**Kick-off: two-axis delta robot for case packing**

A builder of packing cells wants a ceiling-hung two-axis delta robot that moves heavy cases between conveyors and into boxes. Its customers still lift these by hand. The first cells go to users next season, so the robot must be repairable by line fitters with ordinary tools, and its drives must be replaceable from stock. We plan for 50 robots a year.

- **Load:** 30 kg including the gripper, its centre up to 200 mm below the tool face, accelerated at 2 g in any direction in the working plane. The load must stay up when power fails.
- **Reach:** 1,500 mm horizontal stroke, with at least 200 mm of lift across the middle 1,100 mm. The tool stays level everywhere.
- **Repeatability:** within 0.5 mm.
- **Size and mass:** at most 750 mm from front to back with its motors, to fit between the guards, and at most 130 kg, because it hangs from existing beams.
- **Mounting:** the cell's frame has four M16 bolts on a 196 by 280 mm rectangle, and two 12 mm dowels 196 mm apart across its middle.
- **Gripper:** ISO 9409-1-50-4-M6 face, fed by two 8 mm air hoses.
- **Supply and surroundings:** 400 V three-phase from the buyer's cabinet; IP65; 5 to 45 °C.
- **Cost:** €12,000 a robot without the cabinet, and no more than €5,000 of dedicated tooling in all.

We are a general machine builder with machining, sheet metal, welding and assembly under one roof. Regular suppliers cover castings, forgings, mouldings, extrusions, composites, printed parts, gears, heat treatment, grinding and surface finishing.

The designer's answer:

### What 30 kg at 2 g asks of the linkage

Lifting at 2 g makes 30 × 3 × 9.81, about 900 N down. Carrying across makes 600 N. The load's centre lies 200 mm under the tool face and the face 50 mm under the wrist, so the same 600 N also turns the tool with 600 × 0.25 = 150 N m.

I set the shoulders 300 mm apart, with 400 mm upper arms and 850 mm forearms. At the end of the stroke, with the wrist 620 mm below the shoulders, the far shoulder is 1,093 mm away. A 700 mm forearm would be almost straight there, with only 1,100 mm to give. The near arm then stands 29° up and the far one 102° down. On a level stroke at 620 mm the arm would rise 35° on the way, so the stroke runs at 640 mm, within a travel of 32° up and 103° down.

### Keeping the tool level without a third motor

A motor at the wrist would have to hold 150 N m. It would add moving mass, flexing cables and a third servo to the bill. Two parallelograms do the job instead. A short rod runs from the frame to a bell crank on the right elbow, and a long rod runs from the crank to a lever on the tool carrier.

The lever is 150 mm long and its rod never comes closer to it than about 42°, so the long rod carries 150 / (0.15 × sin 42°) = 1.5 kN. The crank's outer leg is 201 mm long. With the arm 103° down, its rod lies only 20° off the leg and carries 150 / (0.201 × sin 20.2°) = 2.2 kN. Bought M12 rod ends are rated at 19 kN. The rods are sawn stainless tube, 20 mm across with a 1.5 mm wall. A right-hand and a left-hand thread let the tube set the level by turning.

The short rod runs 23 mm behind the crank's first bearing, so that bearing sees 2.2 × 62 / 39 = 3.5 kN against a static rating of 5.9 kN.

### Three forearm tubes, so that the tool doesn't twist

With one tube a side, the two would share the wrist pin at least 60 mm apart. With the arms level, 600 N across puts 354 N up in one forearm and 354 N down in the other, which tips the tool out of its plane with 21 N m. I use a pair on the right, 129 mm apart, straddling the right arm. The left tube runs between them, 1.5 mm from the pair's middle, and the couple falls to about 0.5 N m. This costs a third tube, and a 63 mm hub extension that brings the left arm in front of its own tube.

The controller must keep the forearms at least 22° apart. At that angle 600 N across gives 600 / (2 × sin 11°) = 1.6 kN in each side. The long rod pulls in front of the pair, which raises the front tube to an estimated 2.6 kN, or 9 MPa on its 276 mm².

The tubes are stock carbon fibre, 60 by 57 mm. Each weighs 310 g, where aluminium of that section would weigh about 530 g. They are cut to 715 mm and bonded to milled aluminium fittings on a jig. A 0.5 mm glue gap at each end lets the jig set the 850 mm, and the saw cut doesn't matter. A cross pin backs up each bond.

### Shoulder drives

At the end of the stroke, 900 N puts 1,032 N in the near forearm, acting 0.394 m from the shoulder: 407 N m. I estimate another 150 N m for the moving links. A bought two-stage planetary gearbox of 38.5 to 1 gives 600 N m at its peak. One stage of 10 to 1 would ask some 55 N m of the motor.

The 3 kW servo gives 9.55 × 38.5 × 0.93 = 342 N m continuously. At 3,465 rpm it turns the arm at 540°/s, which is 3.8 m/s at the elbow. Its 14.5 N m brake holds 558 N m at the arm, three times what a resting load needs.

Backlash of 1 arcmin is 0.12 mm at the elbow; a 5 arcmin gearbox would use up the whole 0.5 mm. In-line drives fit the depth allowed, so no bevel stage is needed. The gearbox's taper roller bearings carry the arm.

### Upper arms and pivots

The left forearm pulls 64.5 mm beside its arm's middle, which twists the arm. Both arms are therefore closed boxes: one milled 6061 piece with 6 mm side walls, and a 3 mm laser-cut cover, bonded and screwed on. At 100 arms a year, milling needs no pattern, and a casting would still need its bores machined.

Twelve M8 screws hold each arm. At 25 N m they grip 12 × 15.6 kN × 0.15 × 0.0315 m = 885 N m on dry faces, against 600 N m.

All seven pivot eyes use two 6005-2RS bearings, 39 mm between centres. The pins are 25 mm stainless 420, turned, hardened and ground. The right elbow pin is the worst loaded: the two rods bend it with about 240 N m where it leaves the arm, 160 MPa. Sleeves, spacers and washers are turned. End screws clamp the inner rings, so there is no play to adjust.

The wrist pin passes through all three forearms. Two slit, milled cheeks clamp its head and the bush on its rear end, and a tool plate joins them below with the ISO face.

### A bolted aluminium frame

The top plate, two side walls, web and 30 mm base plate weigh about 26 kg with their small parts. The same shapes in steel would weigh about 71 kg and break the mass limit. They are milled flat plates with dowels and screws, so nothing needs machining after welding. Both gearbox seats are cut in the base plate in one set-up. A turned steel stand-off carries the short rod's fixed end 116 mm in front of the plate.

### Leads and hoses

The motors don't move, so neither do their four leads. They end at M23 sockets on a laser-cut panel behind the frame, left bare to carry the earth. The gripper hoses follow the buyer's own clips, on two M6 threads under the right arm, then collars on the right forearm. The collars are printed in nylon, since moulds for a few hundred pieces a year would use up the tooling budget.

### Assembly and service

The frame comes first, then gearboxes, adapters and motors, with each motor's clamp screw reached through a plugged hole. The arms follow, then front tube, crank, wrist pin, left tube and rear tube, then the carrier and the rods. The tool is then levelled with the rods, and the hose collars go on last. A motor comes off from behind with the linkage in place, but the tool must be propped first, as the brake goes with the motor.

### Check against the brief

- **30 kg at 2 g:** to be tested. About 560 of the gearbox's 600 N m is used at the end of the stroke, which is a thin margin. The links' share, slanting moves and the motor's peak must be worked out before release, and the drive enlarged if it falls short.
- **Load held without power:** met, 558 N m of brake at each arm against 407 / 3 = 136 N m from the resting load and under 150 N m from the links.
- **Stroke:** met, 1,500 mm with the wrist 640 mm down and the arms at most 31.7° up and 102.6° down.
- **Lift:** met, 250 mm at 550 mm either side of centre. It shrinks to about 50 mm at the very ends.
- **Level tool:** met by the parallelograms, and trimmed at the rods.
- **Repeatability 0.5 mm:** to be tested.
- **Depth:** met, 639 mm from crank cap to motor end.
- **Mass:** met by estimate, 100 to 115 kg; to be weighed.
- **Frame bolts, gripper face, hoses and 400 V supply:** met, with holes on 196 by 280 mm, dowels 196 mm apart, four M6 on 50 mm and 400 V motors, except the hoses: their clips on the arm aren't in the model, and the buyer must be asked to add them.
- **IP65 and 5 to 45 °C:** to be tested. The rod ends are open and count as wear parts until they get boots.
- **Fitters' tools and stock drives:** met. The pivot bearings are pressed in, and loose ones would need a puller; a damaged forearm is swapped whole, as it is bonded on a jig. From the first cells on, forearms and bell cranks are therefore stocked as complete spares with their bearings already pressed in. They slide off their pins, so that worn bearings too are changed with keys and spanners; this ties up more money than loose bearings.
- **Cost and tooling:** not costed; the robot has still to be added up against €12,000, and the bonding jig and gauge against €5,000. Two motors instead of three, stock tubes, one arm for both sides, and machined and printed parts serve them.

Three weak spots stay open. Square to its plane the linkage is soft: an estimated 83 N/mm, about 8 Hz with 30 kg and lower with the load hung low, so fast moves need smooth paths; the sway has to be calculated, and the arms stiffened if it spoils the repeatability. There are no end buffers, so the drives' safe position and speed limits must guard the travel; buffers are needed unless the stopping distance is shown to suffice. With the brakes released the arms sink until a hose collar hangs only about 8 mm from the left tube; a stop must be added to keep them apart.

design.py (build123d, millimetres) builds the pieces and their assembly, and ends with product, the parts list, where each made piece names the folder of its shop programs. Its other words: bodies: what moves as one, the first standing still; joins: how the copies of a body hold; joints: a tree, each at 0 in the pose drawn; loops: pins that close a linkage; couples: gears, screws, belts and cables; cables: drawn only; order: each copy with the way it comes from, and how far; show: about six seconds of the product at work; stands: false if it is held, hung or bolted down; mounted: what a wall, door or bench holds; yearly: how many are made in a year; spec: the ratings, loads, sizes and flows of such a product; drives: what moves each axis; tools: tool points with their payload; tolerances: datums, sizes and fits that matter, by piece. Part 1 of 3:

FILE: design.py
"""Two-axis delta robot, 1500 mm stroke, 30 kg: a five-bar linkage with two levelling parallelograms."""

import functools
import math

from build123d import *


# The linkage is laid out in the working plane: u to the right, v up from the shoulders, w forward from the base plate's face.
SHOULDER_U = 150
UPPER_ARM = 400
FOREARM = 850
ARM_RISE = 0.5
ARM_UP, ARM_DOWN = 32, 103  # travel from level
EAR_OFFSET = (110, 168)  # short rod from upper arm: the ear's pin and the crank's outer leg
LEVER, LEVER_ANGLE = 150, 150  # long rod from forearm: the crank's inner leg and the carrier's lever
GEAR_RATIOS = (7, 5.5)  # first and second stage

# Fasteners: pitch, clearance hole, head, hexagon socket, counterbore
PITCH = {4: 0.7, 6: 1.0, 8: 1.25, 10: 1.5, 12: 1.75, 16: 1.5}
CLEARANCE = {4: 4.5, 6: 6.6, 8: 9, 10: 11, 12: 13.5, 16: 17.5}
HEAD = {4: 7, 6: 10, 8: 13, 10: 16, 12: 18}
SOCKET = {4: 3, 6: 5, 8: 6, 10: 8, 12: 10}
COUNTERBORE = {4: (8, 4.5), 6: (11, 6.5), 8: (15, 9), 10: (18, 10.5), 12: (20, 13)}
LEAD_IN = 0.5
SEAT_PLAY = 0.06  # on pilot seats too large for the boring head, which are circle-milled
RELIEF_W, RELIEF_DEPTH = 2, 0.25  # run-out for the grinding wheel
HEXAGON, M6_HEAD, THIN_NUT, M6_NUT = {6: 10, 12: 18}, 4, 6, 5.2
BONDING_WASHER = (13, 18, 1)  # serrated, under the bracket's M12 screws

# Base plate
PLATE_T = 30
EAR_R = 34
PLATE_CORNERS = [((184, 140), 25), ((260, 216), EAR_R), ((335, 141), 28), ((335, 96), 105), ((180, -140), 100)]  # right half, with radii
EAR_HOLE = 14
WALL_U, MOUNT_ROWS = 60, (110, 0, -110)
CENTRE_HOLE = 10
GAUGE_HOLE, GAUGE_PLACES = 12, ((245, 70), (130, -110))  # for the calibration gauge
PLATE_DOWEL, PLATE_DOWEL_V, PLATE_DOWEL_DEPTH = 10, 55, 16
DOWEL_SLOT_W, DOWEL_SLOT_TRAVEL = 10.1, 1
TAG_SIZE, TAG_AT = (60, 30, 1), (-150, 112)

# Bracket; depths run back from the base plate's rear face
CEILING_V = 260
TOP_W, TOP_T, GROOVE = 245, 25, 3
TOP_FRONT, TOP_BACK = -80, 260
CEILING_U, CEILING_BOLTS, CEILING_DOWEL = 98, (-50, 230), 12
TOP_SCREWS, TOP_DOWEL = (-5, 105, 215), 160
TOP_SINK = 14  # the M12 heads and their washers stay below the ceiling face
TOP_DOWEL_HOLE = PLATE_DOWEL - 0.01  # grips an m6 dowel by 0.01 to 0.025
WALL_T = 25
GROOVE_W = WALL_T + 0.4
WALL_TOP = CEILING_V - TOP_T + GROOVE
WALL_NOSE, WALL_THROAT, WALL_THROAT_R = (-63, 224), 188, 35
WALL_BACK, WALL_KNEE, WALL_FOOT = 240, 90, (60, -135)
WINDOW, WINDOW_R = ((85, 185), (205, 185), (205, 100), (85, -50)), 20
WEB_W, WEB_TOP, WEB_T = 2 * WALL_U - WALL_T, CEILING_V - TOP_T, 20
WEB_DEPTH, WEB_BOTTOM, WEB_ROWS, WEB_TOP_U = 60, 65, (85, 122), 28
PANEL_T, PANEL_BOTTOM, PANEL_TOP, PANEL_SCREW_ROWS = 3, 120, 230, (135, 190)  # connector panel across the walls' back edges
PANEL_U, PANEL_ROWS, PANEL_HOLE, PANEL_GLAND = 22, (170, 210), 25.2, 34  # power and encoder sockets
SOCKET_FLAT, PANEL_SLOT = 11.5, 14  # the flat keeps a socket from turning, the slot lets its lead in from the edge
EARTH_V, EARTH_LOCK_T, EARTH_WASHER_T = 135, 0.7, 1.6

# Gearbox, size 140; z runs back from its flange
GEAR_PCD = 165
GEAR_PILOT, GEAR_NOSE, GEAR_FLANGE, GEAR_FLANGE_T, GEAR_BODY, GEAR_LENGTH = 130, 28, 140, 12, 135, 132
GEAR_SPLIT, GEAR_CASE_PCD, GEAR_CASE_SCREW = 84, 122, 55  # the input housing is screwed on behind the output bearings
OUTPUT_D, OUTPUT_PCD, OUTPUT_SCREWS, OUTPUT_DOWEL_R = 80, 63, 12, 18  # rim and bolt circle of ISO 9409-1-63, with twelve M8
OUTPUT_THREAD, OUTPUT_NUT = 21, (95, 12)  # depth of the twelve M8; the M80 x 2 ring nut outside each cone
RING_D = 99  # pitch circle of both ring gears
STAGE_1, STAGE_2 = (92, 109), (12, 42)  # faces of the planets
PLANETS, PLANET_PINS = (3, 4), (16, 20)
OUTPUT_BEARING, OUTPUT_BEARINGS = (80, 110, 20), (-16, 50)  # two taper roller 32916, back to back
INPUT_BEARING, INPUT_BEARING_Z = (40, 68, 15), 113  # 6008
CLAMP_HUB, CLAMP_Z, CLAMP_OFFSET, CLAMP_SEAT = 52, 150, 18.5, 8
SUNS = [RING_D / (ratio - 1) for ratio in GEAR_RATIOS]
ORBITS = [(RING_D + sun) / 4 for sun in SUNS]
PLANET_DS = [(RING_D - sun) / 2 for sun in SUNS]
ADAPTER_T, ADAPTER_BORE, ADAPTER_PCD, ADAPTER_RECESS, ADAPTER_THREAD, SPIGOT = 40, 62, 85, 5, 20, 4
PLUG_THREAD, PLUG_DEPTH, PLUG_HOLE_DEPTH, PLUG_RING_T = 16, 15, 50, 1.5

# Servo motor, 130 flange; z runs back from its flange
MOTOR_SIDE, MOTOR_CORNER, MOTOR_PILOT, MOTOR_PCD, MOTOR_FLANGE_T, MOTOR_LENGTH = 130, 6, 110, 145, 12, 190
MOTOR_SHAFT, MOTOR_SHAFT_LENGTH = 24, 50
STATOR_D, STATOR_BORE, STATOR = 116, 72, (34, 124)
MOTOR_BEARINGS = (((30, 62, 16), 0), ((20, 47, 14), 140))  # 6206 and 6204
BRAKE_D, BRAKE_Z, BRAKE_T, BRAKE_DISC = 100, 154, 32, (76, 160, 6)
ENCODER_CAP, ENCODER_CAP_LENGTH, ENCODER_D, ENCODER_Z, ENCODER_T = 100, 42, 58, 196, 24
MOTOR_SOCKETS, SOCKET_RISE = ((MOTOR_SIDE / 2, 130), (ENCODER_CAP / 2, 212)), 25
PLUG_START, PLUG_GRIP, PLUG_LENGTH = 23, 12, 58

# Upper arm; z runs forward from its rear face
HUB_R, TIP_R = 70, 30
HUB_CREASE, TIP_CREASE = 60, UPPER_ARM - 57
ARM_W, HUB_T, TIP_T, CREASE_STEP = 6, 60, 53, 2
ARM_WALL, ARM_POCKET_R, ARM_POCKETS = 6, 11, ((78, 165, 52), (171, 259, 50), (265, 350, 48))  # from, to, floor
ARM_COVER, ARM_COVER_T, ARM_COVER_ROWS, ARM_COVER_INSET, ARM_COVER_THREAD = (64, 364), 3, (73, 168, 262, 355), 6.5, 11
HOSE_POINTS, HOSE_POINT_THREAD = (45, 365), 12  # M6 in the arm's edge, for the clips of the gripper's lines
HUB_RECESS, HUB_WEB, HUB_POCKET, HUB_DOWEL_DEPTH = 4, 22, 77.5, 11
HUB_MOUTH, HUB_MOUTH_DEPTH, HUB_RAMP, HUB_SEAL_BORE = 82, 14, 20, 80  # the O-ring passes the set screw's hole freely, then meets a ramp
HUB_COVER_D = 85
HUB_COVER_T, HUB_COVER_DEPTH, HUB_COVER_ROOM, HUB_RING, HUB_RING_Z, HUB_GROOVE = 3, 26, 68, (75, 3), -21, 4
HUB_LOCK_Z, HUB_LOCK_D, HUB_LOCK_GROOVE, HUB_LOCK_SCREW = -7.5, 78, 6.5, 30  # set screw in the cover's outer groove
PRY_GAP = 3  # under the cover's rim
HUB_RAMP_LENGTH = (HUB_MOUTH - HUB_SEAL_BORE) / 2 / math.tan(math.radians(HUB_RAMP))
EXTENSION_D, EXTENSION_DOWEL_HOLE = 96, 7.99  # grips an 8 m6 dowel at each end

# Pivots
BEARING = (25, 47, 12)  # 6005-2RS
BEARING_SEAT = BEARING[1] - 0.02  # 47 N7
PIN_HEAD = 45
PIN_HEAD_T, PIN_SEAT_LENGTH, PIN_PRESS = 5, TIP_T - 1, 0.04
PIN_STRETCH, PIN_THREAD_DEPTH, END_SCREW = 15, 37, 40  # the thread starts deep, so the end screw stretches and keeps its preload
LIP, LIP_BORE, SLEEVE, SPACER_D, SPACER_FLANGE, SPACER_FLANGE_T, LINK_GAP = 3, 41, 27, 31, 40, 6, 8
END_WASHER_T, END_WASHER_PILOT = 7, 2  # it bridges from the screw's head to the inner ring
SLEEVE_BAND = 0.02  # on each end face of both sleeves, so that the end screw's force passes by the balls
SLEEVE_COLLAR, SLEEVE_COLLAR_W = LIP_BORE - 0.6, 7  # centres the inner sleeve in the outer one until the pin comes
CIRCLIP_T, CIRCLIP_GROOVE, CIRCLIP_GROOVE_W = 1.75, 49.5, 1.85  # DIN 472
SPACER_BORE = BEARING[0] + 0.2
BEARING_ROWS = (LIP, LIP + BEARING[2] + SLEEVE)
BEARING_END = BEARING_ROWS[1] + BEARING[2]

# Forearms: one tube on the left, and twin tubes on the right
TUBE_D, FITTING_REACH, FITTING_CHAMFER = 60, 67, 4
TUBE_BORE, BOND_GAP, BOND_LENGTH, BOND_LAND, FITTING_BORE, FITTING_FLOOR = 57, 0.2, 90, 5, 50, 40
FITTING_T = TUBE_D
TUBE_END_GAP = 0.5  # filled with glue, so that the jig sets the forearm's length and the saw cut doesn't
TUBE_START = FITTING_REACH + TUBE_END_GAP
CROSS_PIN, CROSS_PIN_AT, FITTING_VENT = 6, FITTING_REACH + BOND_LENGTH / 2, 12
GLUE_HOLE, GLUE_GROOVE, GLUE_GROOVE_DEPTH = 2.5, 3, 0.6
GLUE_RINGS = (FITTING_REACH + BOND_LAND + GLUE_GROOVE / 2, FITTING_REACH + BOND_LENGTH - BOND_LAND - GLUE_GROOVE / 2)
COLLARS, SADDLE_W, SADDLE_OUTLINE = (177, 671), 20, ((17, 24.7), (21, 30), (43, 13))
SADDLE_STRUT = (10, 18)  # between the twin tubes, on their outer side
BAND_W, BAND_T, BAND_LIFT, BUCKLE = 12, 0.8, 3, (20, 6, 9)
BAND_SLOT = (BAND_T + 0.6, BAND_W + 0.8)
HOSE_D, HOSE_AT = 8, 40.5

# Bell crank; z runs forward from its rear face
CRANK_HUB_R, CRANK_TIP_R, CRANK_FILLET, CRANK_POCKET_CHAMFER = 37.5, 15, 40, 1.5
OUTER_POCKET, INNER_POCKET = (67, 21, 156, 11.5), (63, 20, 117, 10.5)  # centre and radius of each end
CRANK_T, CRANK_POCKET_DEPTH, CRANK_REAR_POCKET, CRANK_GAP = 30, 8, 17, 3
CRANK_HUB = BEARING_END + LIP  # its bearings stand as far apart as a forearm's
CAP_D, CAP_SCREW_R, CAP_CHAMFER = 68, 28, 1.2
CAP_T, CAP_ROOM, CAP_ROOF, CAP_THREAD = 18, 40, 3, 13
CAP_PILOT = BEARING[1] - 0.1
CAP_SPIGOT = CRANK_HUB - BEARING_END - 0.2

# Tool carrier, about the wrist axis
TOOL_DROP, FOOT_LEFT, FOOT_RIGHT = 50, -24, 35
LEVER_HALF, LEVER_END, LEVER_CORNER, LEVER_FILLET = 18, 164, 3, 60
WRIST_D, SLIT, CLAMP_SINK = 30, 2, 3.5
CHEEK_T, CHEEK_LIP, CHEEK_SEAT, TOOL_T = 25, 6, 12, 17
CHEEK_CLAMP, CHEEK_SCREWS, CHEEK_DOWEL, CHEEK_SCREW_Z = (22.5, 17.5), (-15, 22), -2, 8
CLAMP_THREAD, SOLE_THREAD, SOLE_DOWEL_DEPTH, REBATE = 35, 16, 10, CHEEK_T - CHEEK_LIP + 0.5
SOLE_DOWEL_HOLE = 5.99  # grips a 6 m6 dowel by 0.01 to 0.02
BUSH_BORE_DEPTH, PULLER_THREAD, TOOL_DOWEL_DEPTH = 22, 16, 8.5
ISO_PCD, ISO_RECESS, ISO_RECESS_DEPTH = 50, 31.5, 6  # ISO 9409-1-50-4-M6
TOOL_BOLTS, TOOL_DOWELS = (15, 72), 55  # four M8, for screws 16 deep at most, and two 8 H7 for heavy grippers

# Tie rods
ROD_D, INSERT_START = 20, 39
INSERT_FLANGE = 10  # long enough for an ordinary spanner on its flats
ROD_START = INSERT_START + INSERT_FLANGE
ROD_WALL, INSERT_SPIGOT, INSERT_FLATS = 1.5, 24, 17
INSERT_D = ROD_D - 2 * ROD_WALL - 0.3  # with room for the glue
ROD_SPACER, ROD_FOOT, ROD_SPIGOT, ROD_SPIGOT_PRESS = (18, 6), (26, 3), (16, 4), 0.03  # diameter and length
ROD_SEAT_DEPTH = ROD_SPIGOT[1] + 0.5
BOLT_FLATS = 17
BOLT_HEAD_T, BOLT_SHANK, BOLT_LENGTH, BOLT_RELIEF = 7, 24, 42, (7.7, 3)
STAND_OFF_D = 46
STAND_OFF_FOOT, STAND_OFF_SPIGOT, STAND_OFF_STUD, STAND_OFF_SEAT, STAND_OFF_THREAD = 18, 26, 21, 9, 29
STAND_OFF_DISH = (37, 0.4)  # the foot bears on its rim, so that it can't rock

# Rod end, ISO 12240-4 M12
ROD_END_D = 12  # bore in the ball (H7)
ROD_END_TH = 12  # thread
ROD_END_PITCH = 1.75  # thread pitch
ROD_END_B = 16  # ball width
ROD_END_C = 12  # eye width
ROD_END_HEAD = 32  # eye diameter
ROD_END_BALL = 22.23  # ball diameter
ROD_END_H = 54  # ball's centre to the end of the stud
ROD_END_TL = 33  # thread length

# Layers, forward from the base plate. The twin tubes straddle the right arm's tip, and the left tube runs between them,
# so that the forearms' forces meet in the tool's plane. The left arm stands in front of its tube, on a hub extension.
RIGHT_FOREARM_W = ARM_W + TIP_T + LINK_GAP
REAR_FOREARM_W = ARM_W - LINK_GAP
LEFT_FOREARM_W = REAR_FOREARM_W + CRANK_GAP + FITTING_T
TWIN_SPACING = TIP_T + 2 * LINK_GAP + FITTING_T
HUB_EXTENSION = LEFT_FOREARM_W + LINK_GAP - ARM_W
MID_W = ARM_W + TIP_T / 2
CRANK_W = RIGHT_FOREARM_W + FITTING_T + CRANK_GAP
FRONT_W = CRANK_W + CRANK_T
REAR_W = REAR_FOREARM_W - FITTING_T - LINK_GAP - CHEEK_T
SHORT_ROD_W = CRANK_W - ROD_SPACER[1] - ROD_END_B / 2
LONG_ROD_W = FRONT_W + ROD_SPACER[1] + ROD_END_B / 2
OUTPUT_Z = -(PLATE_T + ARM_W + HUB_RECESS)
EXTENSION_LENGTH = HUB_EXTENSION + HUB_RECESS
STAND_OFF_LENGTH = SHORT_ROD_W - ROD_END_B / 2

# Stacks on the pins, from under the head
ELBOW_SPACER = LINK_GAP + LIP
LEFT_STACK = TIP_T + LINK_GAP + BEARING_END
CRANK_SPACER = FITTING_T - BEARING_END + CRANK_GAP + LIP
RIGHT_STACK = LEFT_STACK + CRANK_SPACER + BEARING_END - LIP
REAR_STACK = LINK_GAP + BEARING_END
WRIST_HEAD = FRONT_W - RIGHT_FOREARM_W - BEARING_END
WRIST_SPACER = RIGHT_FOREARM_W - LEFT_FOREARM_W + 2 * LIP  # as long as the crank's
WRIST_STACK = FRONT_W - REAR_FOREARM_W + BEARING_END
BUSH_LENGTH = FRONT_W - REAR_W - WRIST_STACK
PIN_SHORTFALL = END_WASHER_PILOT + 1  # the end screw draws the stack tight, not the pin


def polar(radius, angle):
    return radius * math.cos(math.radians(angle)), radius * math.sin(math.radians(angle))


def circle_of(diameter, count, start=0):
    return [polar(diameter / 2, start + 360 * k / count) for k in range(count)]


ELBOW_U, ELBOW_V = SHOULDER_U + polar(UPPER_ARM, ARM_RISE)[0], polar(UPPER_ARM, ARM_RISE)[1]
WRIST_V = ELBOW_V - math.sqrt(FOREARM**2 - ELBOW_U**2)
FOREARM_ANGLE = math.degrees(math.atan2(WRIST_V - ELBOW_V, -ELBOW_U))
EAR = (SHOULDER_U + EAR_OFFSET[0], EAR_OFFSET[1])
OUTER_LEG, OUTER_ANGLE = math.hypot(*EAR_OFFSET), math.degrees(math.atan2(EAR_OFFSET[1], EAR_OFFSET[0]))
LEVER_PIN = polar(LEVER, LEVER_ANGLE)
SLIT_ANGLE = LEVER_ANGLE - 180

MOUNT_HOLES = [(side * WALL_U, v) for side in (-1, 1) for v in MOUNT_ROWS]
CENTRE_HOLES = [(0, MOUNT_ROWS[0]), (0, MOUNT_ROWS[-1])]
GAUGE_HOLES = [(side * u, v) for side in (-1, 1) for u, v in GAUGE_PLACES]
EAR_HOLES = [(side * EAR[0], EAR[1]) for side in (-1, 1)]
PLATE_DOWELS = [(side * WALL_U, PLATE_DOWEL_V) for side in (-1, 1)]
GEAR_HOLES = circle_of(GEAR_PCD, 4, 45)
MOTOR_HOLES = circle_of(MOTOR_PCD, 4, 45)
ADAPTER_HOLES = circle_of(ADAPTER_PCD, 4)
GEAR_CASE_HOLES = circle_of(GEAR_CASE_PCD, 6, 15)
OUTPUT_HOLES = circle_of(OUTPUT_PCD, OUTPUT_SCREWS)
TOP_HOLES = [(side * WALL_U, depth) for side in (-1, 1) for depth in TOP_SCREWS]
TOP_DOWELS = [(side * WALL_U, TOP_DOWEL) for side in (-1, 1)]
WEB_TOP_HOLES = [(side * WEB_TOP_U, WEB_DEPTH) for side in (-1, 1)]
CEILING_HOLES = [(side * CEILING_U, depth) for side in (-1, 1) for depth in CEILING_BOLTS]
CEILING_DOWELS = [(side * CEILING_U, (TOP_FRONT + TOP_BACK) / 2) for side in (-1, 1)]
PANEL_HOLES = [(-side * PANEL_U, v) for v in PANEL_ROWS for side in (-1, 1)]  # seen from behind
PANEL_SCREW_HOLES = [(side * WALL_U, v) for side in (-1, 1) for v in PANEL_SCREW_ROWS]
CAP_HOLES = circle_of(2 * CAP_SCREW_R, 2, LEVER_ANGLE)
ISO_HOLES = circle_of(ISO_PCD, 4, 45)
CHEEK_ROWS = [w + CHEEK_SCREW_Z - MID_W for w in (FRONT_W - CHEEK_T, REAR_W)]
CHEEK_HOLES = [(u, w) for w in CHEEK_ROWS for u in CHEEK_SCREWS]
CHEEK_DOWELS = [(CHEEK_DOWEL, w) for w in CHEEK_ROWS]
TOOL_ENDS = (REAR_W - MID_W, FRONT_W - CHEEK_LIP - MID_W)
TOOL_SHOULDER = FRONT_W - CHEEK_T - MID_W - 1
TOOL_HOLES = [(u * TOOL_BOLTS[0], w * TOOL_BOLTS[1]) for u in (-1, 1) for w in (-1, 1)]
ARM_TAPER = (HUB_R - TIP_R) / UPPER_ARM
ARM_COVER_HOLES = [(x, side * (HUB_R - ARM_TAPER * x - ARM_COVER_INSET)) for x in ARM_COVER_ROWS for side in (-1, 1)]

UP, DOWN = (Align.CENTER, Align.CENTER, Align.MIN), (Align.CENTER, Align.CENTER, Align.MAX)
FLIP = Rot(180, 0, 0)


# Features. Holes go down from the current locations.


def lead_in(d):
    Cone(d / 2, d / 2 + LEAD_IN, LEAD_IN, align=DOWN, mode=Mode.SUBTRACT)


def blind_hole(d, depth):
    Cylinder(d / 2, depth, align=DOWN, mode=Mode.SUBTRACT)


def seat(d, depth):
    blind_hole(d, depth)
    lead_in(d)


def core(size):
    """The tap drill of a metric thread."""
    return round(size - PITCH[size] + 0.001, 1)


def drilled_depth(size, depth):
    return depth + 3 * PITCH[size]


def tapped_hole(size, depth):
    blind_hole(size, depth)
    blind_hole(core(size), drilled_depth(size, depth))


def counterbored_hole(size, depth):
    blind_hole(*COUNTERBORE[size])
    blind_hole(CLEARANCE[size], depth)


def barrel(d, z0, z1, mode=Mode.ADD):
    with Locations((0, 0, z0)):
        Cylinder(d / 2, z1 - z0, align=UP, mode=mode)


def bore(d, z0, z1):
    barrel(d, z0, z1, Mode.SUBTRACT)


def ring(inside, outside, z0, z1):
    with BuildPart() as part:
        barrel(outside, z0, z1)
        bore(inside, z0, z1)
    return part.part


def groove(root, outside, z, width):
    add(ring(root, outside, z - width / 2, z + width / 2), mode=Mode.SUBTRACT)


def taper(x0, r0, x1, r1):
    """Two circles on the x axis, joined by their tangents."""
    sin = (r0 - r1) / (x1 - x0)
    cos = math.sqrt(1 - sin**2)
    with BuildSketch() as sketch:
        with BuildLine():
            upper = Line((x0 + r0 * sin, r0 * cos), (x1 + r1 * sin, r1 * cos))
            lower = Line((x0 + r0 * sin, -r0 * cos), (x1 + r1 * sin, -r1 * cos))
            ThreePointArc(upper @ 1, (x1 + r1, 0), lower @ 1)
            ThreePointArc(upper @ 0, (x0 - r0, 0), lower @ 0)
        make_face()
    return sketch.sketch


def rounded(corners):
    """A polygon from (point, radius) corners."""
    with BuildSketch() as sketch:
        with BuildLine():
            Polyline(*[point for point, _ in corners], close=True)
        make_face()
        for point, radius in corners:
            if radius:
                fillet(sketch.vertices().sort_by_distance((*point, 0))[0], radius)
    return sketch.sketch


def square_flange(side, corner):
    with BuildSketch() as sketch:
        Rectangle(side, side)
        chamfer(sketch.vertices(), corner)
    return sketch.sketch


# Frame


def plate_outline():
    return rounded(PLATE_CORNERS + [((-u, v), radius) for (u, v), radius in reversed(PLATE_CORNERS)])


def make_base_plate():
    with BuildPart() as plate:
        extrude(plate_outline(), PLATE_T, dir=(0, 0, -1))
        with Locations(*MOUNT_HOLES):
            counterbored_hole(12, PLATE_T)
        with Locations(*CENTRE_HOLES):
            blind_hole(CENTRE_HOLE, PLATE_T)
        with Locations(*GAUGE_HOLES):
            blind_hole(GAUGE_HOLE, PLATE_T)
        with Locations(*EAR_HOLES):  # the levelling linkage fits on either side
            seat(EAR_HOLE, PLATE_T)
        with Locations(*[Pos(side * SHOULDER_U, 0, -PLATE_T) * FLIP for side in (-1, 1)]):
            seat(GEAR_PILOT + SEAT_PLAY, PLATE_T)
            with Locations(*GEAR_HOLES):
                blind_hole(10, PLATE_T)  # M10
        with Locations(Pos(*PLATE_DOWELS[0], -PLATE_T) * FLIP):
            seat(PLATE_DOWEL, PLATE_DOWEL_DEPTH)
        with BuildSketch(Plane.XY.offset(-PLATE_T)):  # the second dowel's slot takes up the side walls' spacing
            with Locations(PLATE_DOWELS[1]):
                SlotCenterToCenter(DOWEL_SLOT_TRAVEL, DOWEL_SLOT_W)
        extrude(amount=PLATE_DOWEL_DEPTH, mode=Mode.SUBTRACT)
    return plate.part


def make_top_plate():
    with BuildPart() as plate:
        with Locations((0, (TOP_FRONT + TOP_BACK) / 2)):
            Box(TOP_W, TOP_BACK - TOP_FRONT, TOP_T, align=UP)
            with GridLocations(2 * WALL_U, 0, 2, 1):
                Box(GROOVE_W, TOP_BACK - TOP_FRONT, GROOVE, align=UP, mode=Mode.SUBTRACT)
        with Locations((0, 0, TOP_T)):
            with Locations(*TOP_HOLES):
                blind_hole(COUNTERBORE[12][0], TOP_SINK)
                blind_hole(CLEARANCE[12], TOP_T)
            with Locations(*WEB_TOP_HOLES):
                counterbored_hole(8, TOP_T)
            with Locations(*CEILING_HOLES):
                blind_hole(CLEARANCE[16], TOP_T)
            with Locations(*CEILING_DOWELS):
                seat(CEILING_DOWEL, TOP_T)
        with Locations(*[Pos(u, depth, GROOVE) * FLIP for u, depth in TOP_DOWELS]):  # they bring the walls' front edges into one plane
            seat(TOP_DOWEL_HOLE, PLATE_DOWEL_DEPTH)
    return plate.part


def wall_outline():
    return rounded([((0, WALL_FOOT[1]), 0), (WALL_FOOT, WINDOW_R), ((WALL_BACK, WALL_KNEE), WINDOW_R), ((WALL_BACK, WALL_TOP), 0),
                    ((WALL_NOSE[0], WALL_TOP), 0), (WALL_NOSE, 0), ((0, WALL_THROAT), WALL_THROAT_R)])


def wall_window():
    return rounded([(corner, WINDOW_R) for corner in WINDOW])


# Holes in the edges: place, thread and depth
WALL_THREADS = ([(Pos(0, v) * Rot(0, -90, 0), 12, 26) for v in MOUNT_ROWS]
                + [(Pos(depth, WALL_TOP) * Rot(-90, 0, 0), 12, 24) for depth in TOP_SCREWS]
                + [(Pos(WALL_BACK, v) * Rot(0, 90, 0), 6, 15) for v in PANEL_SCREW_ROWS])
WALL_DOWELS = [Pos(0, PLATE_DOWEL_V) * Rot(0, -90, 0), Pos(TOP_DOWEL, WALL_TOP) * Rot(-90, 0, 0)]
WEB_THREADS = ([(Pos(side * WEB_W / 2, v) * Rot(0, side * 90, 0), 8, 17) for side in (-1, 1) for v in WEB_ROWS]
               + [(Pos(u, WEB_TOP) * Rot(-90, 0, 0), 8, 17) for u, _ in WEB_TOP_HOLES])


def make_side_wall():
    with BuildPart() as wall:
        extrude(wall_outline(), WALL_T / 2, both=True)
        extrude(wall_window(), WALL_T / 2, both=True, mode=Mode.SUBTRACT)
        with Locations(*[(WEB_DEPTH, v) for v in WEB_ROWS]):
            Hole(CLEARANCE[8] / 2)
        for place, size, depth in WALL_THREADS:
            with Locations(place):
                tapped_hole(size, depth)
        with Locations(*WALL_DOWELS):
            seat(PLATE_DOWEL, PLATE_DOWEL_DEPTH)
    return wall.part


def make_column_web():
    with BuildPart() as web:
        with Locations((0, (WEB_TOP + WEB_BOTTOM) / 2)):
            Box(WEB_W, WEB_TOP - WEB_BOTTOM, WEB_T)
        for place, size, depth in WEB_THREADS:
            with Locations(place):
                tapped_hole(size, depth)
    return web.part


def socket_hole():
    with BuildSketch() as hole:
        Circle(PANEL_HOLE / 2)
        with Locations((0, SOCKET_FLAT + 0.15)):
            Rectangle(PANEL_HOLE, PANEL_HOLE, align=(Align.CENTER, Align.MIN), mode=Mode.SUBTRACT)
    return hole.sketch


def make_connector_panel():
    with BuildPart() as panel:
        with BuildSketch():
            with Locations((0, (PANEL_BOTTOM + PANEL_TOP) / 2)):
                RectangleRounded(2 * WALL_U + WALL_T, PANEL_TOP - PANEL_BOTTOM, 5)
            with Locations(*PANEL_HOLES):
                add(socket_hole(), mode=Mode.SUBTRACT)
            with Locations(*[(u + math.copysign(WALL_U / 2, u), v) for u, v in PANEL_HOLES]):
                Rectangle(WALL_U, PANEL_SLOT, mode=Mode.SUBTRACT)
            with Locations(*PANEL_SCREW_HOLES, (0, EARTH_V)):
                Circle(CLEARANCE[6] / 2, mode=Mode.SUBTRACT)
        extrude(amount=PANEL_T)
    return panel.part


def make_type_plate():
    with BuildPart() as tag:
        with BuildSketch():
            RectangleRounded(*TAG_SIZE[:2], 3)
        extrude(amount=TAG_SIZE[2])
    return tag.part


def make_stand_off():
    with BuildPart() as post:
        barrel(STAND_OFF_D, 0, STAND_OFF_FOOT)
        with Locations((0, 0, STAND_OFF_FOOT)):
            Cone(STAND_OFF_D / 2, ROD_SPACER[0] / 2, STAND_OFF_LENGTH - STAND_OFF_FOOT, align=UP)
        Cone(STAND_OFF_DISH[0] / 2, (EAR_HOLE - 0.02) / 2, STAND_OFF_DISH[1], align=UP, mode=Mode.SUBTRACT)
        barrel(EAR_HOLE - 0.02, -STAND_OFF_SPIGOT, STAND_OFF_DISH[1])
        chamfer(post.edges().group_by(Axis.Z)[0], LEAD_IN)
        barrel(12, -PLATE_T - STAND_OFF_STUD, -STAND_OFF_SPIGOT)  # M12
        chamfer(post.edges().group_by(Axis.Z)[0], 1.2)
        with Locations((0, 0, STAND_OFF_LENGTH)):
            blind_hole(ROD_END_D, STAND_OFF_SEAT)  # H7, for the rod bolt's shank
            tapped_hole(10, STAND_OFF_THREAD)
    return post.part


def make_motor_adapter():
    """Both of its faces go together with liquid flange sealant."""
    with BuildPart() as adapter:
        extrude(square_flange(MOTOR_SIDE, MOTOR_CORNER), ADAPTER_T)
        with Locations((0, 0, ADAPTER_T)):
            seat(MOTOR_PILOT + SEAT_PLAY, ADAPTER_RECESS)
            with Locations(*MOTOR_HOLES):
                tapped_hole(8, ADAPTER_THREAD)
        with Locations(FLIP):
            seat(ADAPTER_BORE, ADAPTER_T)
        with Locations(*[(x, y, ADAPTER_T - ADAPTER_RECESS) for x, y in ADAPTER_HOLES]):
            counterbored_hole(8, ADAPTER_T)
        with Locations(Pos(CLAMP_OFFSET, MOTOR_SIDE / 2, CLAMP_Z - GEAR_LENGTH) * Rot(-90, 0, 0)):  # way to the clamping hub's screw
            blind_hole(PLUG_THREAD, PLUG_DEPTH)  # M16 x 1.5
            blind_hole(core(PLUG_THREAD), PLUG_HOLE_DEPTH)
    return adapter.part


# Upper arm


HUB_LOCK = Pos(-HUB_R, 0, HUB_T + HUB_LOCK_Z) * Rot(0, -90, 0)
HOSE_THREADS = [Rot(0, 0, math.degrees(math.asin(ARM_TAPER))) * Pos(along, -HUB_R, HUB_T / 2) * Rot(90, 0, 0) for along in HOSE_POINTS]


def arm_pocket(start, end):
    with BuildSketch() as pocket:
        add(taper(0, HUB_R - ARM_WALL, UPPER_ARM, TIP_R - ARM_WALL))
        with Locations(((start + end) / 2, 0)):
            Rectangle(end - start, 2 * HUB_R, mode=Mode.INTERSECT)
        fillet(pocket.vertices(), ARM_POCKET_R)
    return pocket.sketch


def make_upper_arm():
    with BuildPart() as arm:
        extrude(taper(0, HUB_R, UPPER_ARM, TIP_R), HUB_T, dir=(0, 0, 1))
        with BuildSketch(Plane.XZ):  # the front face falls from hub to tip, with a bevelled step at each crease
            Polygon((HUB_CREASE, HUB_T), (HUB_CREASE + CREASE_STEP, HUB_T - CREASE_STEP), (TIP_CREASE, TIP_T + CREASE_STEP), (TIP_CREASE + CREASE_STEP, TIP_T),
                    (UPPER_ARM + TIP_R, TIP_T), (UPPER_ARM + TIP_R, HUB_T), align=None)
        extrude(amount=HUB_R, both=True, mode=Mode.SUBTRACT)
        with Locations((sum(ARM_COVER) / 2, 0)):
            Box(ARM_COVER[1] - ARM_COVER[0], 2 * HUB_R, ARM_COVER_T, align=UP, mode=Mode.SUBTRACT)
        for start, end, floor in ARM_POCKETS:
            extrude(arm_pocket(start, end), floor, dir=(0, 0, 1), mode=Mode.SUBTRACT)
        with Locations(*[Pos(x, y, ARM_COVER_T) * FLIP for x, y in ARM_COVER_HOLES]):
            tapped_hole(4, ARM_COVER_THREAD)
        with Locations(FLIP):
            seat(OUTPUT_D, HUB_RECESS)
        with Locations(Pos(OUTPUT_DOWEL_R, 0, HUB_RECESS) * FLIP):
            seat(8, HUB_DOWEL_DEPTH)
        with Locations((0, 0, HUB_T)):
            seat(HUB_MOUTH, HUB_MOUTH_DEPTH)
            blind_hole(HUB_SEAL_BORE, HUB_COVER_DEPTH)
            blind_hole(HUB_POCKET, HUB_T - HUB_WEB)
        with Locations((0, 0, HUB_T - HUB_MOUTH_DEPTH)):
            Cone(HUB_SEAL_BORE / 2, HUB_MOUTH / 2, HUB_RAMP_LENGTH, align=DOWN, mode=Mode.SUBTRACT)
        with Locations(*[(x, y, HUB_WEB) for x, y in OUTPUT_HOLES]):
            blind_hole(CLEARANCE[8], HUB_WEB)
        with Locations(HUB_LOCK):
            blind_hole(6, HUB_LOCK_SCREW + 1)  # M6
        with Locations(*HOSE_THREADS):
            tapped_hole(6, HOSE_POINT_THREAD)
        with Locations(Pos(UPPER_ARM, 0, TIP_T), Pos(UPPER_ARM, 0, 0) * FLIP):
            seat(BEARING[0], TIP_T)
    return arm.part


def make_arm_cover():
    with BuildPart() as cover:
        with BuildSketch():
            add(taper(0, HUB_R - 0.3, UPPER_ARM, TIP_R - 0.3))
            with Locations((sum(ARM_COVER) / 2, 0)):
                Rectangle(ARM_COVER[1] - ARM_COVER[0] - 1, 2 * HUB_R, mode=Mode.INTERSECT)
            with Locations(*ARM_COVER_HOLES):
                Circle(CLEARANCE[4] / 2, mode=Mode.SUBTRACT)
        extrude(amount=ARM_COVER_T)
    return cover.part


def make_hub_cover():
    """It stops on the step in the hub, and a set screw outside the seal holds it; with that undone, a blade under its rim lifts it out."""
    with BuildPart() as cover:
        barrel(HUB_SEAL_BORE - 0.2, -HUB_COVER_DEPTH, 0)
        chamfer(cover.edges().group_by(Axis.Z)[0], 0.3)
        barrel(HUB_MOUTH - 0.2, 1 - HUB_MOUTH_DEPTH, 0)
        barrel(HUB_LOCK_D, 0, PRY_GAP)
        barrel(HUB_COVER_D, PRY_GAP, PRY_GAP + HUB_COVER_T)
        chamfer(cover.edges().group_by(Axis.Z)[-1], 1)
        groove(HUB_RING[0], HUB_COVER_D, HUB_RING_Z, HUB_GROOVE)  # O-ring, squeezed by a sixth
        groove(HUB_LOCK_D, HUB_COVER_D, HUB_LOCK_Z, HUB_LOCK_GROOVE)
        bore(HUB_COVER_ROOM, -HUB_COVER_DEPTH, PRY_GAP)
    return cover.part


def make_hub_extension():
    """Between the left gearbox and its arm: it has an arm's recess behind, and the output flange's pilot in front.."""
    with BuildPart() as extension:
        barrel(EXTENSION_D, 0, HUB_EXTENSION - 1)
        chamfer(extension.edges().filter_by(GeomType.CIRCLE), LEAD_IN)
        barrel(OUTPUT_D - 0.03, HUB_EXTENSION - 1, EXTENSION_LENGTH)
        chamfer(extension.edges().group_by(Axis.Z)[-1], LEAD_IN)
        with Locations(FLIP):
            seat(OUTPUT_D, HUB_RECESS)
        with Locations(*[(x, y, EXTENSION_LENGTH) for x, y in OUTPUT_HOLES]):
            blind_hole(CLEARANCE[8], EXTENSION_LENGTH)
        with Locations(Pos(OUTPUT_DOWEL_R, 0, EXTENSION_LENGTH), Pos(OUTPUT_DOWEL_R, 0, HUB_RECESS) * FLIP):
            seat(EXTENSION_DOWEL_HOLE, HUB_EXTENSION)
    return extension.part


# Pivots


def end_screw_hole():
    blind_hole(CLEARANCE[10], PIN_STRETCH)
    tapped_hole(10, PIN_THREAD_DEPTH)


def pin_shank(stack):
    """Heat-treated and ground, with no shoulder where it leaves the arm and bends most."""
    with BuildPart() as shank:
        barrel(BEARING[0] + PIN_PRESS, 0, PIN_SEAT_LENGTH)
        barrel(BEARING[0], PIN_SEAT_LENGTH, stack - PIN_SHORTFALL)  # h6: the inner rings slide on and are clamped
        chamfer(shank.edges().group_by(Axis.Z)[-1], LEAD_IN)
        groove(BEARING[0] - 2 * RELIEF_DEPTH, PIN_HEAD, RELIEF_W / 2, RELIEF_W)
        with Locations((0, 0, stack - PIN_SHORTFALL)):
            end_screw_hole()
    return shank.part


def make_left_elbow_pin():
    with BuildPart() as pin:
        barrel(PIN_HEAD, -PIN_HEAD_T, 0)
        chamfer(pin.edges().group_by(Axis.Z)[0], LEAD_IN)
        add(pin_shank(LEFT_STACK))
    return pin.part


def make_right_elbow_pin():
    """Its collar lies behind the arm, and the journal beyond that carries the rear tube."""
    end = PIN_SHORTFALL - REAR_STACK
    with BuildPart() as pin:
        barrel(BEARING[0], end, 0)
        chamfer(pin.edges().group_by(Axis.Z)[0], LEAD_IN)
        groove(BEARING[0] - 2 * RELIEF_DEPTH, SPACER_D, -ELBOW_SPACER - RELIEF_W / 2, RELIEF_W)
        barrel(SPACER_D, -ELBOW_SPACER, 0)
        barrel(SPACER_FLANGE, -SPACER_FLANGE_T, 0)
        add(pin_shank(RIGHT_STACK))
        with Locations(Pos(0, 0, end) * FLIP):
            end_screw_hole()
    return pin.part


def make_wrist_pin():
    length = WRIST_STACK + BUSH_BORE_DEPTH - 1
    with BuildPart() as pin:
        barrel(WRIST_D - 0.02, 0, WRIST_HEAD)
        chamfer(pin.edges().group_by(Axis.Z)[0], LEAD_IN)
        barrel(BEARING[0], WRIST_HEAD, length)
        chamfer(pin.edges().group_by(Axis.Z)[-1], LEAD_IN)
        groove(BEARING[0] - 2 * RELIEF_DEPTH, WRIST_D, WRIST_HEAD + RELIEF_W / 2, RELIEF_W)
        with Locations((0, 0, length)):
            end_screw_hole()
        with Locations(FLIP):  # for a puller
            tapped_hole(12, PULLER_THREAD)
    return pin.part


def make_wrist_bush():
    with BuildPart() as bush:
        barrel(WRIST_D - 0.02, 0, BUSH_LENGTH)
        chamfer(bush.edges().group_by(Axis.Z)[-1], LEAD_IN)
        with Locations(FLIP):
            seat(BEARING[0] + 0.03, BUSH_BORE_DEPTH)
        with Locations((0, 0, BUSH_LENGTH)):
            counterbored_hole(10, BUSH_LENGTH)
    return bush.part


def sleeve(outside, inside, length):
    with BuildPart() as tube:
        barrel(outside, 0, length)
        bore(inside, 0, length)
        chamfer(tube.edges().filter_by(GeomType.CIRCLE), 0.3)
    return tube.part


def make_inner_sleeve():
    with BuildPart() as tube:
        add(sleeve(SPACER_D, SPACER_BORE, SLEEVE))
        add(ring(SPACER_BORE, SLEEVE_COLLAR, (SLEEVE - SLEEVE_COLLAR_W) / 2, (SLEEVE + SLEEVE_COLLAR_W) / 2))
    return tube.part


def make_outer_sleeve():
    return sleeve(BEARING[1] - 0.2, LIP_BORE, SLEEVE)


def make_crank_spacer():
    return sleeve(SPACER_D, SPACER_BORE, CRANK_SPACER)


def make_wrist_spacer():
    return sleeve(SPACER_D, SPACER_BORE, WRIST_SPACER)


def make_elbow_spacer():
    with BuildPart() as spacer:
        barrel(SPACER_FLANGE, 0, SPACER_FLANGE_T)
        barrel(SPACER_D, 0, ELBOW_SPACER)
        bore(SPACER_BORE, 0, ELBOW_SPACER)
    return spacer.part


def make_end_washer():
    with BuildPart() as washer:
        barrel(BEARING[0] - 0.1, -END_WASHER_PILOT, 0)
        chamfer(washer.edges().group_by(Axis.Z)[0], LEAD_IN)
        barrel(SPACER_D, 0, END_WASHER_T)
        Hole(CLEARANCE[10] / 2)
    return washer.part


# Forearm


CROSS_HOLE = Pos(CROSS_PIN_AT, TUBE_D / 2, FITTING_T / 2) * Rot(-90, 0, 0)


def make_forearm_fitting():
    tip = FITTING_REACH + BOND_LENGTH
    along = Plane.YZ.shift_origin((0, 0, FITTING_T / 2))
    with BuildPart() as fitting:
        with BuildSketch():
            Circle(TUBE_D / 2)
            Rectangle(FITTING_REACH, TUBE_D, align=(Align.MIN, Align.CENTER))
        extrude(amount=FITTING_T)
        chamfer([edge for edge in fitting.edges().filter_by(Plane.XY) if edge.center().X < FITTING_REACH - 1], FITTING_CHAMFER)
        with Locations(along.location):  # two lands centre the tube and keep the glue line even
            barrel(TUBE_BORE - 2 * BOND_GAP, FITTING_REACH, tip)
            barrel(TUBE_BORE - BOND_GAP, FITTING_REACH, FITTING_REACH + BOND_LAND)
            barrel(TUBE_BORE - BOND_GAP, tip - BOND_LAND, tip)
            chamfer(fitting.edges().group_by(Axis.X)[-1], 1)
            for at in GLUE_RINGS:  # they spread the glue all round
                groove(TUBE_BORE - 2 * BOND_GAP - 2 * GLUE_GROOVE_DEPTH, TUBE_D, at, GLUE_GROOVE)
            bore(FITTING_BORE, FITTING_FLOOR, tip)
            bore(FITTING_VENT, 0, FITTING_FLOOR)  # vents the tube while the glue cures; the outer sleeve then closes it
        with Locations(CROSS_HOLE):
            blind_hole(CROSS_PIN - 0.01, TUBE_D)  # grips an m6 pin
        with Locations((0, 0, FITTING_T)):
            seat(BEARING_SEAT, FITTING_T - LIP)
        bore(LIP_BORE, 0, LIP)
        bore(CIRCLIP_GROOVE, BEARING_END, BEARING_END + CIRCLIP_GROOVE_W)
    return fitting.part


def make_forearm_tube():
    """Its two pin holes are drilled in one setting. At each end glue goes in at one small hole until it shows at the other."""
    with BuildPart() as tube:
        barrel(TUBE_D, TUBE_START, FOREARM - TUBE_START)
        bore(TUBE_BORE, 0, FOREARM)
        with Locations(Pos(0, 0, 0), Pos(0, 0, FOREARM) * FLIP):
            with Locations(Pos(0, TUBE_D / 2, CROSS_PIN_AT) * Rot(-90, 0, 0)):
                blind_hole(CROSS_PIN + 0.1, TUBE_D)
            with Locations(*[Pos(0, side * TUBE_D / 2, at) * Rot(-90 * side, 0, 0) for side, at in zip((1, -1), GLUE_RINGS)]):
                blind_hole(GLUE_HOLE, TUBE_D / 2)
    return tube.part


def band_path(inner, outer):
    """The band runs round the tube and over the feet of its saddle and its clip."""
    with BuildSketch() as path:
        SlotCenterToCenter(2 * BAND_LIFT, TUBE_D + 2 * outer)
        SlotCenterToCenter(2 * BAND_LIFT, TUBE_D + 2 * inner, mode=Mode.SUBTRACT)
    return path.sketch


def make_hose_saddle():
    """The outer half of a collar. It spans the twin tubes and ties them together, and holds a hose beside each."""
    centre, (inner, outer), (flank, corner) = TWIN_SPACING / 2, SADDLE_STRUT, SADDLE_OUTLINE[-1]
    half = [(x, centre + y) for x, y in ((inner, 0), *SADDLE_OUTLINE, (flank, -corner), (outer, -TUBE_D / 2))]
    with BuildPart() as saddle:
        with BuildSketch():
            Polygon(*[(x, -y) for x, y in half], *reversed(half), align=None)
            with Locations((0, centre), (0, -centre)):
                Circle(TUBE_D / 2, mode=Mode.SUBTRACT)
                with Locations((HOSE_AT, 0)):
                    Circle(HOSE_D / 2, mode=Mode.SUBTRACT)
        extrude(amount=SADDLE_W / 2, both=True)
        for side in (-1, 1):
            extrude(Pos(0, side * centre) * band_path(0, BAND_SLOT[0]), BAND_SLOT[1] / 2, both=True, mode=Mode.SUBTRACT)
    return saddle.part


def make_hose_clip():
    """The inner half of a collar, one on each tube. The upper arm and the left forearm swing in between the two."""
    with BuildPart() as clip:
        with BuildSketch():
            Polygon(*[(x, -y) for x, y in SADDLE_OUTLINE], *reversed(SADDLE_OUTLINE), align=None)
            Circle(TUBE_D / 2, mode=Mode.SUBTRACT)
            with Locations((HOSE_AT, 0)):
                Circle(HOSE_D / 2, mode=Mode.SUBTRACT)
        extrude(amount=SADDLE_W / 2, both=True)
        extrude(band_path(0, BAND_SLOT[0]), BAND_SLOT[1] / 2, both=True, mode=Mode.SUBTRACT)
    return clip.part


def make_band_clamp():
    with BuildPart() as band:
        extrude(band_path(0, BAND_T), BAND_W / 2, both=True)
    return band.part


def make_band_lock():
    """The clamp's worm housing with its screw."""
    length, height, width = BUCKLE
    with BuildPart() as lock:
        with Locations((BAND_LIFT, TUBE_D / 2 + height / 2)):
            Box(length, height, width)
            fillet(lock.edges().filter_by(Axis.X).group_by(Axis.Y)[-1], 2)
            with Locations((-length / 2, 0.5)):
                Cylinder(2.5, 8, rotation=(0, -90, 0), align=UP)
        extrude(band_path(-BAND_LIFT, BAND_T), BAND_W / 2, both=True, mode=Mode.SUBTRACT)
    return lock.part


# Levelling linkage


def crank_outline():
    with BuildSketch() as outline:
        add(taper(0, CRANK_HUB_R, OUTER_LEG, CRANK_TIP_R), rotation=OUTER_ANGLE)
        add(taper(0, CRANK_HUB_R, LEVER, CRANK_TIP_R), rotation=LEVER_ANGLE)
        crotch = polar(1.3 * CRANK_HUB_R, (OUTER_ANGLE + LEVER_ANGLE) / 2)
        fillet(outline.vertices().sort_by_distance((*crotch, 0))[0], CRANK_FILLET)
    return outline.sketch


def crank_pockets():
    with BuildSketch() as pockets:
        add(taper(*OUTER_POCKET), rotation=OUTER_ANGLE)
        add(taper(*INNER_POCKET), rotation=LEVER_ANGLE)
    return pockets.sketch


def rod_seat(thickness):
    seat(ROD_SPIGOT[0], ROD_SEAT_DEPTH)  # H7, for a rod spacer
    blind_hole(10, thickness)  # M10


CRANK_SEATS = [Pos(*EAR_OFFSET) * FLIP, Pos(*LEVER_PIN, CRANK_T)]


def make_bell_crank():
    with BuildPart() as crank:
        extrude(crank_outline(), CRANK_T, dir=(0, 0, 1))
        extrude(Pos(0, 0, CRANK_T) * crank_pockets(), CRANK_POCKET_DEPTH, dir=(0, 0, -1), mode=Mode.SUBTRACT)
        chamfer(crank.edges(Select.LAST).group_by(Axis.Z)[-1], CRANK_POCKET_CHAMFER)
        extrude(crank_pockets(), CRANK_REAR_POCKET, dir=(0, 0, 1), mode=Mode.SUBTRACT)
        barrel(CAP_D, 0, CRANK_HUB)
        bore(LIP_BORE, 0, LIP)
        with Locations((0, 0, CRANK_HUB)):
            seat(BEARING_SEAT, CRANK_HUB - LIP)
            with Locations(*CAP_HOLES):
                tapped_hole(4, CAP_THREAD)
        with Locations(*CRANK_SEATS):
            rod_seat(CRANK_T)
    return crank.part


def make_crank_cap():
    with BuildPart() as cap:
        barrel(CAP_PILOT, -CAP_SPIGOT, 0)
        chamfer(cap.edges().group_by(Axis.Z)[0], LEAD_IN)
        barrel(CAP_D, 0, CAP_T)
        chamfer(cap.edges().group_by(Axis.Z)[-1], CAP_CHAMFER)
        bore(CAP_ROOM, -CAP_SPIGOT, CAP_T - CAP_ROOF)
        with Locations(*[(x, y, CAP_T) for x, y in CAP_HOLES]):
            counterbored_hole(4, CAP_T)
    return cap.part


def rod_tube(centres):
    with BuildPart() as tube:
        barrel(ROD_D, 0, centres - 2 * ROD_START)
        Hole(ROD_D / 2 - ROD_WALL)
    return tube.part


def make_short_rod():
    return rod_tube(UPPER_ARM)


def make_long_rod():
    return rod_tube(FOREARM)


def make_rod_insert():
    """Tapped M12, right-hand at one end of a rod and left-hand at the other."""
    with BuildPart() as insert:
        barrel(INSERT_D, -INSERT_FLANGE - INSERT_SPIGOT, -INSERT_FLANGE)
        chamfer(insert.edges().group_by(Axis.Z)[0], LEAD_IN)
        with BuildSketch():
            Circle(ROD_D / 2)
            Rectangle(ROD_D, INSERT_FLATS, mode=Mode.INTERSECT)
        extrude(amount=-INSERT_FLANGE)
        Hole(12 / 2)
    return insert.part

def make_rod_spacer():
    """Pressed into the crank or the lever. Its bore locates the rod bolt, and its wide foot spreads the bolt's force on the aluminium."""
    with BuildPart() as spacer:
        barrel(ROD_SPIGOT[0] + ROD_SPIGOT_PRESS, -ROD_SPIGOT[1], 0)
        chamfer(spacer.edges().group_by(Axis.Z)[0], LEAD_IN)
        barrel(ROD_FOOT[0], 0, ROD_FOOT[1])
        barrel(ROD_SPACER[0], 0, ROD_SPACER[1])
        bore(ROD_END_D, -ROD_SPIGOT[1], ROD_SPACER[1])  # H7
        chamfer(spacer.edges().group_by(Axis.Z)[-1], 0.3)
    return spacer.part


def make_rod_bolt():
    """A fitted bolt: its plain shank carries the ball and enters the spacer or the stand-off."""
    with BuildPart() as bolt:
        barrel(ROD_END_D - 0.02, -BOLT_SHANK, 0)
        chamfer(bolt.edges().group_by(Axis.Z)[0], LEAD_IN)
        barrel(BOLT_RELIEF[0], -BOLT_SHANK - BOLT_RELIEF[1], -BOLT_SHANK)
        barrel(10, -BOLT_LENGTH, -BOLT_SHANK - BOLT_RELIEF[1])  # M10
        chamfer(bolt.edges().group_by(Axis.Z)[0], 1)
        with BuildSketch():
            RegularPolygon(BOLT_FLATS / 2, 6, major_radius=False)
        extrude(amount=BOLT_HEAD_T)
        with Locations((0, 0, BOLT_HEAD_T)):  # the head's corners are turned off at 45 degrees
            Cone(BOLT_FLATS / 2 + BOLT_LENGTH + BOLT_HEAD_T - 0.5, BOLT_FLATS / 2 - 0.5, BOLT_LENGTH + BOLT_HEAD_T, align=DOWN, mode=Mode.INTERSECT)
    return bolt.part


# Tool carrier


def on_lever(along, above):
    return tuple(a + b for a, b in zip(polar(along, LEVER_ANGLE), polar(above, LEVER_ANGLE - 90)))


def lever_edge(u, above):
    """Where an edge of the lever passes u."""
    return u, above / math.cos(math.radians(SLIT_ANGLE)) + u * math.tan(math.radians(SLIT_ANGLE))


CLAMP_PLACE = Rot(0, 0, SLIT_ANGLE) * Pos(CHEEK_CLAMP[0], LEVER_HALF, CHEEK_CLAMP[1]) * Rot(-90, 0, 0)
CHEEK_SOLE = CHEEK_SEAT - TOOL_DROP


def on_sole(u):
    return Pos(u, CHEEK_SOLE, CHEEK_SCREW_Z) * Rot(90, 0, 0)


def cheek(outline):
    with BuildPart() as plate:
        extrude(outline, CHEEK_T, dir=(0, 0, 1))
        with Locations(Pos(0, 0, CHEEK_T), FLIP):
            seat(WRIST_D, CHEEK_T)
        with Locations(Rot(0, 0, SLIT_ANGLE)):
            Box(2 * FOOT_RIGHT, SLIT, CHEEK_T, align=(Align.MIN, Align.CENTER, Align.MIN), mode=Mode.SUBTRACT)
        with Locations(CLAMP_PLACE):
            blind_hole(COUNTERBORE[6][0], CLAMP_SINK)
            blind_hole(CLEARANCE[6], LEVER_HALF)
            tapped_hole(6, CLAMP_THREAD)
        with Locations(*map(on_sole, CHEEK_SCREWS)):
            tapped_hole(6, SOLE_THREAD)
        with Locations(on_sole(CHEEK_DOWEL)):
            seat(SOLE_DOWEL_HOLE, SOLE_DOWEL_DEPTH)
    return plate.part


def lever_outline():
    return rounded([((FOOT_LEFT, -TOOL_DROP), 0), ((FOOT_RIGHT, -TOOL_DROP), 0), (lever_edge(FOOT_RIGHT, LEVER_HALF), 0),
                    (on_lever(LEVER_END, LEVER_HALF), LEVER_CORNER), (on_lever(LEVER_END, -LEVER_HALF), LEVER_CORNER),
                    (lever_edge(FOOT_LEFT, -LEVER_HALF), LEVER_FILLET)])


def rear_cheek_outline():
    return rounded([((FOOT_LEFT, CHEEK_SOLE), 0), ((FOOT_RIGHT, CHEEK_SOLE), 0), (lever_edge(FOOT_RIGHT, LEVER_HALF), 0),
                    (lever_edge(FOOT_LEFT, LEVER_HALF), LEVER_HALF)])


def make_lever_cheek():
    with BuildPart() as lever:
        add(cheek(lever_outline()))
        with Locations((0, -TOOL_DROP)):  # rebate for the tool plate
            Box(4 * FOOT_RIGHT, 2 * CHEEK_SEAT, REBATE, align=UP, mode=Mode.SUBTRACT)
        with Locations((*LEVER_PIN, CHEEK_T)):
            rod_seat(CHEEK_T)
    return lever.part


def make_rear_cheek():
    return cheek(rear_cheek_outline())


def make_tool_plate():
    """The tool face is z = 0, with the plate below it; y runs forward."""
    width, middle = FOOT_RIGHT - FOOT_LEFT, (FOOT_RIGHT + FOOT_LEFT) / 2
    with BuildPart() as plate:
        with Locations((middle, sum(TOOL_ENDS) / 2)):
            Box(width, TOOL_ENDS[1] - TOOL_ENDS[0], CHEEK_SEAT, align=DOWN)
        with Locations((middle, 0)):
            Box(width, 2 * TOOL_SHOULDER, TOOL_T, align=DOWN)
        with Locations(*CHEEK_HOLES):
            counterbored_hole(6, CHEEK_SEAT)
        with Locations(*[Pos(u, w, -CHEEK_SEAT) * FLIP for u, w in CHEEK_DOWELS]):  # blind, so that no dowel can drop out
            seat(6, TOOL_DOWEL_DEPTH)
        seat(ISO_RECESS, ISO_RECESS_DEPTH)
        with Locations(*ISO_HOLES):
            blind_hole(6, TOOL_T)  # M6
        with Locations((0, ISO_PCD / 2)):
            seat(6, TOOL_T)
        with Locations(*TOOL_HOLES):
            blind_hole(8, TOOL_T)  # M8
        with Locations((0, TOOL_DOWELS), (0, -TOOL_DOWELS)):
            seat(8, TOOL_T)
    return plate.part




def make_gearbox_housing():
    """The second stage's ring gear lies between the two cups and is their shoulder; each cup goes in from its own end."""
    with BuildPart() as housing:
        barrel(GEAR_PILOT - 0.04, -GEAR_NOSE, 0)
        chamfer(housing.edges().group_by(Axis.Z)[0], 1)
        extrude(square_flange(GEAR_FLANGE, 5), GEAR_FLANGE_T)
        barrel(GEAR_BODY, 0, GEAR_SPLIT)
        bore(RING_D, 0, GEAR_SPLIT)
        bore(OUTPUT_BEARING[1], -GEAR_NOSE, OUTPUT_BEARINGS[0] + OUTPUT_BEARING[2])
        bore(OUTPUT_BEARING[1], OUTPUT_BEARINGS[1], GEAR_SPLIT)
        with Locations(*[(x, y, GEAR_FLANGE_T) for x, y in GEAR_HOLES]):
            blind_hole(CLEARANCE[10], GEAR_FLANGE_T)
        with Locations(*[(x, y, GEAR_SPLIT) for x, y in GEAR_CASE_HOLES]):
            blind_hole(6, 16)
    return housing.part


def make_input_housing():
    """With the first stage's ring gear."""
    with BuildPart() as housing:
        barrel(OUTPUT_BEARING[1] - 0.03, GEAR_SPLIT - SPIGOT, GEAR_SPLIT)
        barrel(GEAR_BODY, GEAR_SPLIT, GEAR_LENGTH)
        chamfer(housing.edges().group_by(Axis.Z)[0], LEAD_IN)
        barrel(ADAPTER_BORE - 0.03, GEAR_LENGTH, GEAR_LENGTH + SPIGOT)
        chamfer(housing.edges().group_by(Axis.Z)[-1], LEAD_IN)
        bore(RING_D, 0, INPUT_BEARING_Z)
        bore(INPUT_BEARING[1], INPUT_BEARING_Z, INPUT_BEARING_Z + INPUT_BEARING[2])
        bore(CLAMP_HUB + 4, INPUT_BEARING_Z, GEAR_LENGTH + SPIGOT)
        with Locations((0, 0, GEAR_LENGTH)):
            with Locations(*ADAPTER_HOLES):
                blind_hole(8, 17)
            with Locations(*GEAR_CASE_HOLES):
                counterbored_hole(6, GEAR_LENGTH - GEAR_SPLIT)
    return housing.part


def make_output_nut():
    """One behind each cone's large end. The front one clamps its cone to the flange's collar, and the seal runs on it; the rear one sets the preload."""
    with BuildPart() as nut:
        add(ring(OUTPUT_D, OUTPUT_NUT[0], 0, OUTPUT_NUT[1]))  # M80 x 2
        with Locations((0, 0, OUTPUT_NUT[1])):
            with PolarLocations((OUTPUT_D + OUTPUT_NUT[0]) / 4, 4):  # for a pin spanner
                blind_hole(4, 5)
    return nut.part


OUTPUT_NUTS = [Pos(0, 0, OUTPUT_BEARINGS[0]) * FLIP, Pos(0, 0, OUTPUT_BEARINGS[1] + OUTPUT_BEARING[2])]
